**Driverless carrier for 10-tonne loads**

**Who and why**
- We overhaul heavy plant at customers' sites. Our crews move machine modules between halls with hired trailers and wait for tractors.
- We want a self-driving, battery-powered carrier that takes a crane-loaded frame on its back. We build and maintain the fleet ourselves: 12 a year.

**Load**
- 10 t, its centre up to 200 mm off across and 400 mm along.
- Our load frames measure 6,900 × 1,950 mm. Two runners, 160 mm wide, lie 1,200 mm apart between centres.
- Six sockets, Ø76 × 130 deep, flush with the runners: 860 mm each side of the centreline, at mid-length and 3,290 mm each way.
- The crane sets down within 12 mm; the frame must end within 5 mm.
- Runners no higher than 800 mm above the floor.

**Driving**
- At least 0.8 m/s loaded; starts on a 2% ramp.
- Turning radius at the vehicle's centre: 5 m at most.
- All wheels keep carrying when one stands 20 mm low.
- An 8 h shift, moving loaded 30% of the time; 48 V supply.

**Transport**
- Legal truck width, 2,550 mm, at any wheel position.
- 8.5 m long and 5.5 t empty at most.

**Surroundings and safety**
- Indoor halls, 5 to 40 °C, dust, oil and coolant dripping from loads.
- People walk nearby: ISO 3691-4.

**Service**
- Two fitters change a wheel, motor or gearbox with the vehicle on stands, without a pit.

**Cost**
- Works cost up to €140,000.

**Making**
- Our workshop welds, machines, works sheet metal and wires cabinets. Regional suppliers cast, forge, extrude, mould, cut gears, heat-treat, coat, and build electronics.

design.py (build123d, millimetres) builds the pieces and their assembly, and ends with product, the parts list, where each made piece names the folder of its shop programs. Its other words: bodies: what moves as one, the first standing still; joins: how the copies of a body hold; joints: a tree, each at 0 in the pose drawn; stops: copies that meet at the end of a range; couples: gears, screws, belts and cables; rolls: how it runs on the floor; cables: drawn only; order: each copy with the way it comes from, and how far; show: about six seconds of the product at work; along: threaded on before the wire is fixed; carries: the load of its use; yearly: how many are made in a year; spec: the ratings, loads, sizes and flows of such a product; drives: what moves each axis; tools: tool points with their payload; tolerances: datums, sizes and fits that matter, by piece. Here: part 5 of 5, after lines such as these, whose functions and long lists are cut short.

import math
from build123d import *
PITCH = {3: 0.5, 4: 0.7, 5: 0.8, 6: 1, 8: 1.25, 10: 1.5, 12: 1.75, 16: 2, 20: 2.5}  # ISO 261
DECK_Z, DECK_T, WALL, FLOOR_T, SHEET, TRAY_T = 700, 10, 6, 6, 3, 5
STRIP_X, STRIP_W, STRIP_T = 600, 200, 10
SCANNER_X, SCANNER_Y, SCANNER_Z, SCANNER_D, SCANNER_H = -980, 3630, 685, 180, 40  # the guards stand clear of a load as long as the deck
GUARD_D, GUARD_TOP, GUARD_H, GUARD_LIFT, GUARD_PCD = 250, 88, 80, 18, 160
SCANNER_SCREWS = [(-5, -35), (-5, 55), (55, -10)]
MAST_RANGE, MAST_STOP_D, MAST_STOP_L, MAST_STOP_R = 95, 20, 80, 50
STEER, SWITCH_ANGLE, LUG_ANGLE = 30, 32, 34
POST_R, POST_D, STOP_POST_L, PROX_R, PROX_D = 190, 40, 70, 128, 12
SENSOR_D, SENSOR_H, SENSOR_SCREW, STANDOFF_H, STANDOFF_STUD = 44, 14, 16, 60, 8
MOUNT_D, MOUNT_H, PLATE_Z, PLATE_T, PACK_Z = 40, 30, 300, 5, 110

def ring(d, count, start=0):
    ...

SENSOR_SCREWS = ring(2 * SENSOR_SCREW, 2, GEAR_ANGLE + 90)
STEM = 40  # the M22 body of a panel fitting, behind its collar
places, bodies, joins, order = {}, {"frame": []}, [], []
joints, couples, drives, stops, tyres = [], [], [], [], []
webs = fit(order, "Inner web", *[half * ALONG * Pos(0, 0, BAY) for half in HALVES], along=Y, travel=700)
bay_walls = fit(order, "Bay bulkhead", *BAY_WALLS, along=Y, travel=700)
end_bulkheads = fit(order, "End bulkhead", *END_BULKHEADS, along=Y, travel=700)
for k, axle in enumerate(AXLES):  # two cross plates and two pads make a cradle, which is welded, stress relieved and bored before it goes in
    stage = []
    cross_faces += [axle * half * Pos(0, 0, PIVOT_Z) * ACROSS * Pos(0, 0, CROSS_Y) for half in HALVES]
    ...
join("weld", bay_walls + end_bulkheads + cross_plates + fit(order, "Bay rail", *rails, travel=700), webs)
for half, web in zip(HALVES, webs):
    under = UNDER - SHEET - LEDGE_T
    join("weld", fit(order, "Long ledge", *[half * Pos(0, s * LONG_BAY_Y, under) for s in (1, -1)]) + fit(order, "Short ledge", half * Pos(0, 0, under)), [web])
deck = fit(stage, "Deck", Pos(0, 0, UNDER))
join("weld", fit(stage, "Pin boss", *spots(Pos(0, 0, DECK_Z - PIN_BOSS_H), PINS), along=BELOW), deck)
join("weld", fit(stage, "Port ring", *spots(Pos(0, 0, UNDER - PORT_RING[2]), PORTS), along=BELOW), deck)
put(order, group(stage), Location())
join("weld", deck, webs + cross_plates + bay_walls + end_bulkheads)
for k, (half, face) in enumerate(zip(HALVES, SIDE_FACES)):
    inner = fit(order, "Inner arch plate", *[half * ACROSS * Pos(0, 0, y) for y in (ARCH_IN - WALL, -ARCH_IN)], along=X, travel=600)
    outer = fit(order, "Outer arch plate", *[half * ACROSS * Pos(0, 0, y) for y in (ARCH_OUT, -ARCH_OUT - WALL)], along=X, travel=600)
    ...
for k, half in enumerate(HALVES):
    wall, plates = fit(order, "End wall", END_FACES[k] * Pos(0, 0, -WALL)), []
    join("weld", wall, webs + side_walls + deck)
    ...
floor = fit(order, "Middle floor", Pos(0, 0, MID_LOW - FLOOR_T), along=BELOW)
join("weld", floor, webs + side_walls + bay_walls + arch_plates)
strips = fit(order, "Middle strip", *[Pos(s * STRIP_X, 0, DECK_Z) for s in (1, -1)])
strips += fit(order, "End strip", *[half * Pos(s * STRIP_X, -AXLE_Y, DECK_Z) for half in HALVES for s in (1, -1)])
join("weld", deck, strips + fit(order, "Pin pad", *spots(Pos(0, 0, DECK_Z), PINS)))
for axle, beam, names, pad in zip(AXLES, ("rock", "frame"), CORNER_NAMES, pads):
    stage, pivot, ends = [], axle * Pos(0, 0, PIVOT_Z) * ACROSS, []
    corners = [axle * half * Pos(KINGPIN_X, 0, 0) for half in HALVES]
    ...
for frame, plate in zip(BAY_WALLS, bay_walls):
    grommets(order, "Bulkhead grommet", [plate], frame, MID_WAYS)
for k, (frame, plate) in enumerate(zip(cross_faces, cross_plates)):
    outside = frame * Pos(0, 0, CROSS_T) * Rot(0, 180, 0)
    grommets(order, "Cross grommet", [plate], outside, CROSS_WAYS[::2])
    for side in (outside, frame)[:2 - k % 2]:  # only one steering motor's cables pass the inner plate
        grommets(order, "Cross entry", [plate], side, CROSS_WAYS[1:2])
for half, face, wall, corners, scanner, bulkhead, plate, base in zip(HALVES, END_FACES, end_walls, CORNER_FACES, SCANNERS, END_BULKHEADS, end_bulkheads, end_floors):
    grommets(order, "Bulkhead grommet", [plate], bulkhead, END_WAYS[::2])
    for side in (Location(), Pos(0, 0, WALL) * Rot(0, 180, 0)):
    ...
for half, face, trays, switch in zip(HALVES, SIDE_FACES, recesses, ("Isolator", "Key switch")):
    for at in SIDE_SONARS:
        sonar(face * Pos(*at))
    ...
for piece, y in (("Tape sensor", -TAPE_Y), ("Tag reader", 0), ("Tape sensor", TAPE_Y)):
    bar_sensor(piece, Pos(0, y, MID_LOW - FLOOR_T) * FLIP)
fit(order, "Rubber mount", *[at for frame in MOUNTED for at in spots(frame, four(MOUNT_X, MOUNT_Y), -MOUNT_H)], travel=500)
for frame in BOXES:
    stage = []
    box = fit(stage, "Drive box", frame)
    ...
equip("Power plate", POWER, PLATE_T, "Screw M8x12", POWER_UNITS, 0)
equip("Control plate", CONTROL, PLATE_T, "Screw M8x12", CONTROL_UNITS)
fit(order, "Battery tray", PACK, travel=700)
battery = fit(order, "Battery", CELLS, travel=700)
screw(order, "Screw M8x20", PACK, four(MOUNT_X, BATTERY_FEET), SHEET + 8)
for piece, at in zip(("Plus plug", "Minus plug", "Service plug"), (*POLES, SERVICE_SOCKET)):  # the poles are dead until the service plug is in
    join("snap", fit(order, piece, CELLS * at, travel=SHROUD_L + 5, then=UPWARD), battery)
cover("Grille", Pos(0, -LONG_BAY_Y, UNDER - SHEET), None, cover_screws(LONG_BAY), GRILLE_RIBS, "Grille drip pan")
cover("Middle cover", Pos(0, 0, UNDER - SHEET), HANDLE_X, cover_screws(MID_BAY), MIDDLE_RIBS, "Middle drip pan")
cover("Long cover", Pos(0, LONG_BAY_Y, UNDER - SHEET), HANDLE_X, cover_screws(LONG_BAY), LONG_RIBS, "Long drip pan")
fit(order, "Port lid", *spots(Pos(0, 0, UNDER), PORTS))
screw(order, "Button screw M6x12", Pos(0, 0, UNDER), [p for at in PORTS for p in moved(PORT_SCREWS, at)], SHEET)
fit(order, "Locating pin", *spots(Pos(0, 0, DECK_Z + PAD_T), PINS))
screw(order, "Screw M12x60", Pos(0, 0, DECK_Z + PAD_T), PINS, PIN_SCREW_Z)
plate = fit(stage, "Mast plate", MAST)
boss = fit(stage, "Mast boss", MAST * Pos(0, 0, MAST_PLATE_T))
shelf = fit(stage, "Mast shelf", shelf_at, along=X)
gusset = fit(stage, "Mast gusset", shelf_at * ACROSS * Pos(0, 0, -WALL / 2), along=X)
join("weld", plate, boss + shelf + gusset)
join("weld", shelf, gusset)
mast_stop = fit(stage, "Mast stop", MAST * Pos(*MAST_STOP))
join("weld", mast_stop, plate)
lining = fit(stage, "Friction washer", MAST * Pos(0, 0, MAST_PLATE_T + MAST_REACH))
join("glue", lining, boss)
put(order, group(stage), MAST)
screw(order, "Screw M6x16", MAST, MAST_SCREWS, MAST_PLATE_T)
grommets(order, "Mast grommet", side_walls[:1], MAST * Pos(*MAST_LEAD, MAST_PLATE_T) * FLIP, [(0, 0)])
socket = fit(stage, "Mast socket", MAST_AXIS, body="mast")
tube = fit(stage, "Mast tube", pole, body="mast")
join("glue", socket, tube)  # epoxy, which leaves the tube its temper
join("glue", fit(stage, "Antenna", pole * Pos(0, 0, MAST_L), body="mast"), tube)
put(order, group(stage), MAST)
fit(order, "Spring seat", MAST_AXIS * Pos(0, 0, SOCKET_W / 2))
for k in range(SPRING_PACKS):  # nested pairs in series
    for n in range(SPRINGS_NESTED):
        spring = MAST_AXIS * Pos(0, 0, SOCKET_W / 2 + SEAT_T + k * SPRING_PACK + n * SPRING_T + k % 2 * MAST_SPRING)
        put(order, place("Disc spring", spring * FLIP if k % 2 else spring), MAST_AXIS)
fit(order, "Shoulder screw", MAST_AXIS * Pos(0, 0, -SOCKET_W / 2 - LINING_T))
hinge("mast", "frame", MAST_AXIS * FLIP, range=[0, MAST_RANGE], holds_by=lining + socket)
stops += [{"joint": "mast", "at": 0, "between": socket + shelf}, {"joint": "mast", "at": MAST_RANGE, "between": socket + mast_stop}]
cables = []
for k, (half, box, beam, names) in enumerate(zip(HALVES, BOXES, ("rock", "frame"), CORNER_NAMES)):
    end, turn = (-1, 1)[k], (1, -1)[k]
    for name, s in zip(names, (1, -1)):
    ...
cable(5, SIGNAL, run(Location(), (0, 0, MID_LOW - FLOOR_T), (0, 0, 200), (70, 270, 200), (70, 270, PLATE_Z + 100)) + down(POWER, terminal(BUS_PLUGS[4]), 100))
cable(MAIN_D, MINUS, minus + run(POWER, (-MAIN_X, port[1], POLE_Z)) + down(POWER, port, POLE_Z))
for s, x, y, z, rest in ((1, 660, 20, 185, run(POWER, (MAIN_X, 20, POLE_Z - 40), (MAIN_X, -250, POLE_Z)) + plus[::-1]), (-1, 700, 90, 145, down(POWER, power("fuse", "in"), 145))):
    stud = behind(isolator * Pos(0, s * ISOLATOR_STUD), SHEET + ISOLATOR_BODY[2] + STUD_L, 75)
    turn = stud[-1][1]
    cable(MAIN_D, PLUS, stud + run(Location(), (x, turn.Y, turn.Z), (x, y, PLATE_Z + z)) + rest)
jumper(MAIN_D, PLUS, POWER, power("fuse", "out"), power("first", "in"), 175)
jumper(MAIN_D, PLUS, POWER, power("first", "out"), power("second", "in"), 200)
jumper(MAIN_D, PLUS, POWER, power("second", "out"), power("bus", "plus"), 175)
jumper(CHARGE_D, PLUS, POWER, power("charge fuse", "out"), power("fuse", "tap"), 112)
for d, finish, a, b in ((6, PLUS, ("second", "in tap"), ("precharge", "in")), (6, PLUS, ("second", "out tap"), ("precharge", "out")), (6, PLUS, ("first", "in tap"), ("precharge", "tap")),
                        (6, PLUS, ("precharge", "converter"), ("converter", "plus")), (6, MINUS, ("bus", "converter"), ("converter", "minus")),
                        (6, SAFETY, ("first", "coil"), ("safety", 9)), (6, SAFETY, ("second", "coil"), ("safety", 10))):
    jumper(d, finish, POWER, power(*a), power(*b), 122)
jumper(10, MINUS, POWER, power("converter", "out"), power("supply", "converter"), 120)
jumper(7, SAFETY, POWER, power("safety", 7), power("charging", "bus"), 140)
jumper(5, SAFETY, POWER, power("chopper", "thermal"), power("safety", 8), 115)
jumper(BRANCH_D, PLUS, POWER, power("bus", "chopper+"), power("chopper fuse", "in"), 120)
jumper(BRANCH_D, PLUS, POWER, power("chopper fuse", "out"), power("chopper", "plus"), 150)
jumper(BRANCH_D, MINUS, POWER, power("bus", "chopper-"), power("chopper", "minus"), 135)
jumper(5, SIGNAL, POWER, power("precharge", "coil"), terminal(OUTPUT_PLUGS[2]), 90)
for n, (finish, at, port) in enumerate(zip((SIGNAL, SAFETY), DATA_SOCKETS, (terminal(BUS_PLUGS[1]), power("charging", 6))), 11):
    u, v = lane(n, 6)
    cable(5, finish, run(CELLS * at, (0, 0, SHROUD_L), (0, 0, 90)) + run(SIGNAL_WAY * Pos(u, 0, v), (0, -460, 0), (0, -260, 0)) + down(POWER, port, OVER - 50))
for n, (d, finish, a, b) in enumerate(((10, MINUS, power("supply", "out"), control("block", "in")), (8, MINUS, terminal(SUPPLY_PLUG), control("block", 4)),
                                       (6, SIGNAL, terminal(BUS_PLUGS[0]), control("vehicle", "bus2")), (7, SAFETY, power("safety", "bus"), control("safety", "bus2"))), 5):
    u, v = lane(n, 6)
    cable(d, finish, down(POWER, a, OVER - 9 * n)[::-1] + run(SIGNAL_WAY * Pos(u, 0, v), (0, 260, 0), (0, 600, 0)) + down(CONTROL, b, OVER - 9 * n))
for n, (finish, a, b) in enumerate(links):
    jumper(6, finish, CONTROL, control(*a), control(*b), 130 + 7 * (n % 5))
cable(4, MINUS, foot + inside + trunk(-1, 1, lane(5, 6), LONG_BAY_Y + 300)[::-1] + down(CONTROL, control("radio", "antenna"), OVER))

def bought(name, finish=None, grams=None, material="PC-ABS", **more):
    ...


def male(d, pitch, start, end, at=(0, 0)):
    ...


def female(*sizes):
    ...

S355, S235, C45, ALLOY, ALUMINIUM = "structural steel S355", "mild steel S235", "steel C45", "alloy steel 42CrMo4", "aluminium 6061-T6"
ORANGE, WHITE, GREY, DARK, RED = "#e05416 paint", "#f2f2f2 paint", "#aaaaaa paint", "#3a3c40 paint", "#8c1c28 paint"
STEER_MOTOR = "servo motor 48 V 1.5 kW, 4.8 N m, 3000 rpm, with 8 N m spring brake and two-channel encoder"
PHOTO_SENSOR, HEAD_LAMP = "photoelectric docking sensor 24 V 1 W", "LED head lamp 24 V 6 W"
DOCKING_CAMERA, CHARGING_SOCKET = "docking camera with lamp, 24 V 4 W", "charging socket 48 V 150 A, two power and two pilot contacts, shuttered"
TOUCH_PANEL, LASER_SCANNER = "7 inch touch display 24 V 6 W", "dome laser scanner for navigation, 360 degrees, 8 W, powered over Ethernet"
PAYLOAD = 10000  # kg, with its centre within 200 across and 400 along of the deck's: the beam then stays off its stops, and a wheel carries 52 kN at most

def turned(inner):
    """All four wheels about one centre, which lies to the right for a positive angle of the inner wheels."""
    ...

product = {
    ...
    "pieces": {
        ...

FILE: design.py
        "Steering motor stator": bought(STEER_MOTOR, "black paint", 6500, material="aluminium 6063-T6"),
        "Steering motor rotor": bought(STEER_MOTOR, "steel", 2300, material="steel C45"),
        "Steering motor brake": bought(STEER_MOTOR, "zinc steel", 2800, material="steel C45"),
        "Steering motor encoder": bought(STEER_MOTOR, "black plastic", 350),
        "Kingpin encoder": bought("absolute magnetic angle encoder, 14 bit, CANopen, 24 V", "#2a62b0 plastic", 60, threads=[female(4, PITCH[4], 0, -8, at) for at in SENSOR_SCREWS]),
        "Encoder magnet": bought("encoder magnet 10 x 3, NdFeB, magnetised across its diameter", "chrome", 1.8, material="steel C45"),
        "Encoder standoff": bought("male-female hexagon standoff M6 x 60 + 8, 10 across flats, steel", "zinc steel", 40, material="steel C45", threads=[male(6, PITCH[6], -STANDOFF_STUD, 0), female(6, PITCH[6], STANDOFF_H, STANDOFF_H - 12)]),
        "Limit switch": bought("inductive proximity sensor M12 x 1, 4 mm, 24 V", "chrome", 40, threads=[male(PROX_D, 1, -41, 0)]),
        "Dowel 12x40": bought("hardened dowel pin 12 m6 x 40, steel, ISO 8734", "ground steel", 35, material="hardened steel, 60 HRC"),
        "Dowel 16x40": bought("ISO2338 16x40"),
        "Grease nipple": bought("grease nipple M10x1, DIN 71412 A", "zinc steel", 6, material="steel C45", threads=[male(10, 1, -5.5, 0)]),
        "Rubber mount": bought("rubber buffer mount 40 x 30 M8, stud and tapped hole", "black rubber", 85, material="rubber NR", threads=[male(8, PITCH[8], -23, 0), female(8, PITCH[8], MOUNT_H, MOUNT_H - 8)]),
        "Bulkhead grommet": bought("rubber grommet for an 80 hole, 6 panel", "black rubber", 28, material="rubber EPDM"),
        "Cross grommet": bought("rubber grommet for an 80 hole, 20 panel", "black rubber", 50, material="rubber EPDM"),
        "Cable entry": bought("slit rubber cable entry for an 80 hole, 6 panel, strain relief for nine cables", "black rubber", 70, material="rubber EPDM"),
        "Cross entry": bought("slit rubber cable entry for an 80 hole, 20 panel, strain relief for nine cables", "black rubber", 130, material="rubber EPDM"),
        "Floor grommet": bought("rubber grommet for a 20 hole, 6 panel", "black rubber", 3, material="rubber EPDM"),
        "Bracket grommet": bought("rubber grommet for a 20 hole, 12 panel", "black rubber", 4, material="rubber EPDM"),
        "Mast grommet": bought("rubber grommet for a 20 hole, 16 panel", "black rubber", 5, material="rubber EPDM"),
        "Box grommet": bought("rubber grommet for a 50 hole, 3 panel", "black rubber", 10, material="rubber EPDM"),
        "Servo drive": bought("servo drive 48 V DC, 80 A, 200 A peak, with safe torque off, brake output on its own supply and CANopen", "#30343a paint", 1500),
        "Distribution block": bought("two-pole distribution block 48 V 315 A, with cover and four branch fuses", "#b8bcc0 plastic", 700),
        "Contactor": bought("DC contactor 48 V 600 A, 24 V coil, with mirror contact and terminal covers", "black plastic", 1100),
        "Bus block": bought("two-pole busbar block 48 V 600 A, with cover and two 250 A branch fuses", "#b8bcc0 plastic", 1500),
        "Fuse block": bought("two-pole fuse block 24 V 40 A, twelve ways, with cover", "#b8bcc0 plastic", 400),
        "Charge contactor": bought("DC contactor 48 V 200 A, 24 V coil, with mirror contact and terminal covers", "black plastic", 450),
        "Charge fuse": bought("covered fuse holder with fuse 200 A 80 V DC", "#d8d0b8 plastic", 250),
        "Brake chopper": bought("brake chopper 48 V with resistor and thermal contact, 300 A for 1 s", "#a07830 paint", 2400),
        "Chopper fuse": bought("covered fuse holder with slow fuse 100 A 80 V DC", "#d8d0b8 plastic", 200),
        "Supply module": bought("diode decoupling module 24 V 25 A, three fused inputs", "#b8bcc0 paint", 300),
        "Brake relay": bought("safety relay 24 V 6 A, two force-guided channels, four outputs", "yellow plastic", 250),
        "Safety module": bought("safe input and output module PL e, 24 V 5 W, with speed monitor and safety bus", "yellow plastic", 450),
        "Ethernet switch": bought("industrial Ethernet switch, 5 ports with power over Ethernet, 24 V 4 W", "#3a6a58 paint", 300),
        "Fuse holder": bought("covered fuse holder with fuse 500 A 80 V DC", "#d8d0b8 plastic", 600),
        "Precharge unit": bought("precharge unit 48 V, relay and 47 ohm resistor, with a fused 20 A tap", "#a07830 paint", 350),
        "Converter": bought("DC converter 48 V to 24 V, 25 A", "aluminium", 1600),
        "Vehicle controller": bought("vehicle controller with CAN and Ethernet, 24 V 8 W", "#2a62b0 paint", 800),
        "Navigation computer": bought("fanless industrial computer 24 V 35 W", "#30343a paint", 2200),
        "Safety controller": bought("safety controller PL e, two channels, 24 V 10 W", "yellow plastic", 600),
        "Radio": bought("industrial WLAN client 24 V 6 W", "#b8bcc0 paint", 350),
        "Sounder": bought("voice sounder 24 V 5 W", "red plastic", 200),
        "Battery": bought("lithium iron phosphate battery pack 48 V 400 Ah, 500 A, 1000 A for 10 s, with protection board (BMS), thermistors, charge-enable contact and shrouded sockets", RED, 215000, material=S235),
        "Plus plug": bought("touch-proof latching battery connector 500 A, angled, for 150 mm2, keyed for plus", "red plastic", 220, material="PA6 V0"),
        "Minus plug": bought("touch-proof latching battery connector 500 A, angled, for 150 mm2, keyed for minus", "black plastic", 220, material="PA6 V0"),
        "Service plug": bought("touch-proof latching service disconnect plug with fuse 630 A 80 V DC", "orange plastic", 550, material="PA6 V0"),
        "Board spacer": bought("spacer sleeve 8 x 4.3 x 10", "white plastic", 1, material="PA6"),
        "Fan": bought("axial fan 120 x 120 x 38, 24 V 7 W", "black plastic", 300),
        "Fan filter": bought("dust filter for a 120 fan, with a magnet frame", "black plastic", 30),
        "Lock nut": bought("ISO10511 M4"),
        "Cover handle": bought("recessed handle 156 x 56", "black plastic", 45),
        "Panel nut": bought("hex lock nut M22x1.5", "zinc steel", 10, material="brass C360", threads=[female(22, 1.5, 0, 5)]),
        "Mode button": bought("push button 22 mm, black, 24 V", "#484c50 plastic", 45, threads=[male(22, 1.5, -STEM, 0)]),
        "Start button": bought("push button 22 mm, green, 24 V", "#1c8a24 plastic", 45, threads=[male(22, 1.5, -STEM, 0)]),
        "Halt button": bought("push button 22 mm, red, 24 V", "#801018 plastic", 45, threads=[male(22, 1.5, -STEM, 0)]),
        "Reset button": bought("push button 22 mm, blue, 24 V", "#1a14a0 plastic", 45, threads=[male(22, 1.5, -STEM, 0)]),
        "Stop button": bought("emergency stop button 22 mm, 60 mm head, latching, 2 NC", "#8a0c10 plastic", 80, threads=[male(22, 1.5, -STEM, 0)]),
        "Corner lamp": bought("LED signal lamp 22 mm, red, 24 V 0.5 W", "#e01018 plastic", 25, threads=[male(22, 1.5, -STEM, 0)]),
        "Photo sensor": bought(PHOTO_SENSOR, "#1c8c88 plastic", 70, threads=[male(22, 1.5, -STEM, 0)]),
        "Photo sensor lens": bought(PHOTO_SENSOR, "white plastic", 20),
        "Panel knob": bought("T-knob with M22 stem", "#55585c plastic", 40, threads=[male(22, 1.5, -12, 0)]),
        "Isolator handle": bought("lockable rotary handle, 22 mm", "#6a6e72 plastic", 120, threads=[male(22, 1.5, -STEM, 0)]),
        "Isolator": bought("battery isolator switch 48 V 600 A, for a 22 mm handle, two M12 studs with covers, auxiliary contact", "black plastic", 650, threads=[female(22, 1.5, 0, -STEM)]),
        "Key switch": bought("lockable rotary switch 24 V 10 A", "#6a6e72 plastic", 200, threads=[male(22, 1.5, -STEM, 0)]),
        "Pendant socket": bought("socket strip for a hand pendant, three M12 sockets, one for 24 V 16 A", "#b8b8b8 plastic", 400),
        "Head lamp": bought(HEAD_LAMP, "#c4c6cc paint", 900, material="aluminium A380"),
        "Head lamp lens": bought(HEAD_LAMP, "white plastic", 120, material="PC"),
        "Ultrasonic sensor": bought("ultrasonic distance sensor 24 V 1 W, 3 m", "#d4d4d8 plastic", 220),
        "Docking camera": bought(DOCKING_CAMERA, "#b4b4b0 paint", 350),
        "Camera lens": bought(DOCKING_CAMERA, "black plastic", 60),
        "Camera lamp": bought(DOCKING_CAMERA, "#14706c plastic", 25),
        "Charging socket": bought(CHARGING_SOCKET, "#2c3440 plastic", 1400),
        "Charging contact": bought(CHARGING_SOCKET, "#20dcd8 plastic", 90),
        "Charging window": bought(CHARGING_SOCKET, "#a4a8b4 plastic", 15),
        "Display": bought(TOUCH_PANEL, "#a8a8a8 plastic", 550),
        "Display face": bought(TOUCH_PANEL, "#f0f0f0 plastic", 80),
        "Scanner": bought(LASER_SCANNER, "#a8a8a0 paint", 1800, material="aluminium A380", threads=[*(female(5, PITCH[5], SCANNER_H, SCANNER_H - 14, at) for at in ring(GUARD_PCD, 4)), *(female(6, PITCH[6], 0, 14, at) for at in SCANNER_SCREWS)]),
        "Scanner window": bought(LASER_SCANNER, "#b4949c plastic", 300, material="PC"),
        "Low scanner": bought("compact safety laser scanner 24 V 6 W, 270 degrees, 5 m, OSSD outputs and field selection, with mounting flange", "yellow paint", 800, material="aluminium A380"),
        "Tape sensor": bought("magnetic tape guide sensor, shielded for mounting on steel, 24 V 2 W", "#2a62b0 plastic", 300),
        "Tag reader": bought("RFID tag reader for mounting on steel, 24 V 3 W", "#30343a plastic", 500),
        "Door switch": bought("coded proximity sensor for a service panel, 24 V, assured range 10", "white plastic", 110),
        "Door actuator": bought("coded actuator for the service panel's sensor, passive, for bonding on steel", "white plastic", 20),
        "Light bar": bought("LED light bar 24 V 2 W", "#b4b4b0 plastic", 80),
        "End safety edge": bought("pressure-sensitive safety edge 90 x 30, tripping within 5 mm, two NC contact chains, made to length with two bends", "#343436 rubber", 6500, material="rubber EPDM"),
        "Side safety edge": bought("pressure-sensitive safety edge 90 x 30, tripping within 5 mm, two NC contact chains, 2720 long", "#343436 rubber", 5200, material="rubber EPDM"),
        "Antenna": bought("ball antenna 110 for WLAN and GNSS", "#b0b0a8 plastic", 350),
        "Shoulder screw": bought("shoulder screw 12 x 55, M10, ISO 7379, 12.9", "blackened steel", 60, material="alloy steel 42CrMo4", threads=[male(10, PITCH[10], -16, 0)]),
        "Disc spring": bought("disc spring DIN 2093 A, 25 x 12.2 x 1.5, 2930 N, 2.05 high when free", "blackened steel", 4.4, material="spring steel"),
        "Spring seat": bought("hardened washer 28 x 12.2 x 2.5", "blackened steel", 8, material="steel C45"),
        "Friction washer": bought("friction washer 50 x 30 x 3, moulded brake lining", "#4a4038 plastic", 7, material="bakelite"),
        "Button screw M3x6": bought("ISO7380 M3x6"),
        "Button screw M5x8": bought("ISO7380 M5x8"),
        "Button screw M6x10": bought("ISO7380 M6x10"),
        "Button screw M6x12": bought("ISO7380 M6x12"),
        "Screw M4x8": bought("ISO4762 M4x8"),
        "Screw M4x12": bought("ISO4762 M4x12"),
        "Screw M4x16": bought("ISO4762 M4x16"),
        "Screw M4x25": bought("ISO4762 M4x25"),
        "Screw M5x8": bought("ISO4762 M5x8"),
        "Screw M5x12": bought("ISO4762 M5x12"),
        "Screw M5x16": bought("ISO4762 M5x16"),
        "Screw M5x30": bought("ISO4762 M5x30"),
        "Screw M5x35": bought("ISO4762 M5x35"),
        "Screw M6x12": bought("ISO4762 M6x12"),
        "Screw M6x16": bought("ISO4762 M6x16"),
        "Screw M6x25": bought("ISO4762 M6x25"),
        "Screw M8x12": bought("ISO4762 M8x12"),
        "Screw M8x16": bought("ISO4762 M8x16"),
        "Screw M8x20": bought("ISO4762 M8x20"),
        "Screw M8x25": bought("ISO4762 M8x25"),
        "Screw M10x30": bought("ISO4762 M10x30"),
        "Screw M10x50": bought("ISO4762 M10x50"),
        "Screw M12x30": bought("ISO4762 M12x30"),
        "Screw M12x40": bought("ISO4762 M12x40"),
        "Screw M12x60": bought("ISO4762 M12x60"),
        "Screw M16x35": bought("ISO4762 M16x35"),
        "Screw M16x60": bought("ISO4762 M16x60"),
        "Screw M20x60": bought("ISO4762 M20x60"),
    },

    "bodies": bodies,
    "joins": joins,
    "joints": joints,
    "stops": stops,
    "couples": couples,
    "tolerances": {"together": [["Kingpin", "Steering sector"]]},  # the four dowel holes are reamed through both, with the sector screwed on; they stay a pair
    "drives": drives,
    "rolls": {"along": [0, -1, 0], "wheels": tyres},
    "tools": [{"on": "Deck-1", "at": [0, 0, DECK_Z + STRIP_T], "payload_kg": PAYLOAD}],
    "carries": [{"on": strips, "newtons": PAYLOAD * 9.81}],
    # 48 V, 480 A rated and 950 A at the drives' limits: battery > isolator 600 A > fuse 500 A > two contactors of 600 A in series > bus block, all in 150 mm2.
    #   The isolator makes the whole power plate dead. The pack's service plug holds a fuse of 630 A for the leads up to there; pulled, it makes both poles dead.
    #   The precharge unit bridges the second contactor only.
    #   Bus block > fuse 250 A > a red and a black trunk (70 mm2, 240 A) to each drive box > its block with branch fuses > four servo drives (16 mm2).
    #   Bus block > slow fuse 100 A > chopper (16 mm2), which takes what the motors give back when the battery is full or cut off. The fuse carries 300 A for 1 s
    #   and opens within 10 s, where the leads bear 38 s. The chopper's thermal contact opens both contactors through the middle safety module.
    # Charging, 150 A in 50 mm2: each socket > its charge contactor > fuse 200 A > between isolator and main fuse, so that the charger never feeds the drives
    #   past the contactors. A safety module of its own feeds the coil, and only while that socket's pilot is made, no stop is pressed, and the battery's
    #   charge-enable contact and the isolator's auxiliary contact are closed. The contactor's mirror contact holds the torque off.
    # 24 V: fused tap behind the main fuse > converter, 25 A > supply module > fuse block > controllers, computer, radio, switches, IO boards and, on leads of their own,
    #   the brake relays. With a flat or dead battery, the supply module takes 24 V from outside at either pendant socket, for charging and for towing.
    # Wheel motors (80 A, limited to 170 A) and their brakes: the outer drives of each box, three orange cores of 16 mm2 and a lead of 2 x 1.5 mm2; encoders: green cable.
    # Steering motors (40 A, limited to 68 A) and their brakes: the inner drives, orange cable 4 x 6 + 2 x 1.5 mm2; encoders: green cable.
    # CAN, grey: vehicle controller > each IO board > drives, kingpin encoders, battery, tape sensors, tag reader and pendant sockets.
    #   Each CAN socket of a board has a TVS array. The supply and the outputs have sockets of their own, which take no bus or sensor plug.
    # Inputs of the boards, grey: limit switches, buttons and door switches.
    # Outputs of the boards, grey: head lamps, corner lamps, light bars, fans and the precharge relay. The vehicle controller drives the sounder.
    # Safety, yellow, two channels: safety controller > bus with 24 V > four safety modules. Each stop button, edge, low scanner, reset button, pendant and the key switch
    #   has an input of its own. A lead to each drive carries its torque-off, and brings back the encoder's second channel: speed and steering angle choose the fields.
    #   Stop button or edge: torque off at all eight drives, the brake relays cut the supply of all eight brakes, and main and charge contactors open.
    #   Low scanner: the motors brake on a ramp of 1 m/s2, with the battery on, and torque off follows at rest. From 0.98 m/s that takes 0.68 m; the field is 1 m long.
    #   Each of the four watches an end and a flank from under the load, and a wheel is steered only while the field beside it is clear. The wedge that the tyres
    #   hide lies along the side edges, wholly inside the fields, and after a stop the vehicle starts again only on the reset buttons of both ends.
    #   Each is pressed after a look along its own side, and is void once the field there is broken again.
    #   The fields are never muted as a whole, and always reach past the lamps and the guards of the corner scanners, which stand 165 ahead of the edges.
    #   In docking, a gap of 800 at the charging socket is blanked for the last 180 mm, at 0.02 m/s: an edge trips in 5 mm and the brakes stop 15 t in 4 more, short of the lamps.
    #   No brake has a lever or a latch. For towing, the bar is coupled to the holes in the side walls and the key is turned to tow, which holds the torque off;
    #   the brakes then lift only while the pendant's enabling switch is held.
    # Ethernet, blue: corner scanners, which only navigate, cameras and displays, all powered by it > the switch in each box > the main switch > computer, vehicle controller and radio.
    # Antenna, black: a coaxial lead from the radio.
    "cables": cables,
    "order": order,
    "show": [
        {"move": {"roll": 1200, "mast": MAST_RANGE}, "seconds": 1.75},
        {"move": turned(-STEER), "seconds": 0.9},
        {"move": turned(STEER), "seconds": 1.4},
        {"move": turned(0), "seconds": 0.9},
        {"move": {"roll": 0, "mast": 0}, "seconds": 1.75},
    ],
    "spec": {"grams": 4500000, "volts": 48, "run_hours": 8},
}
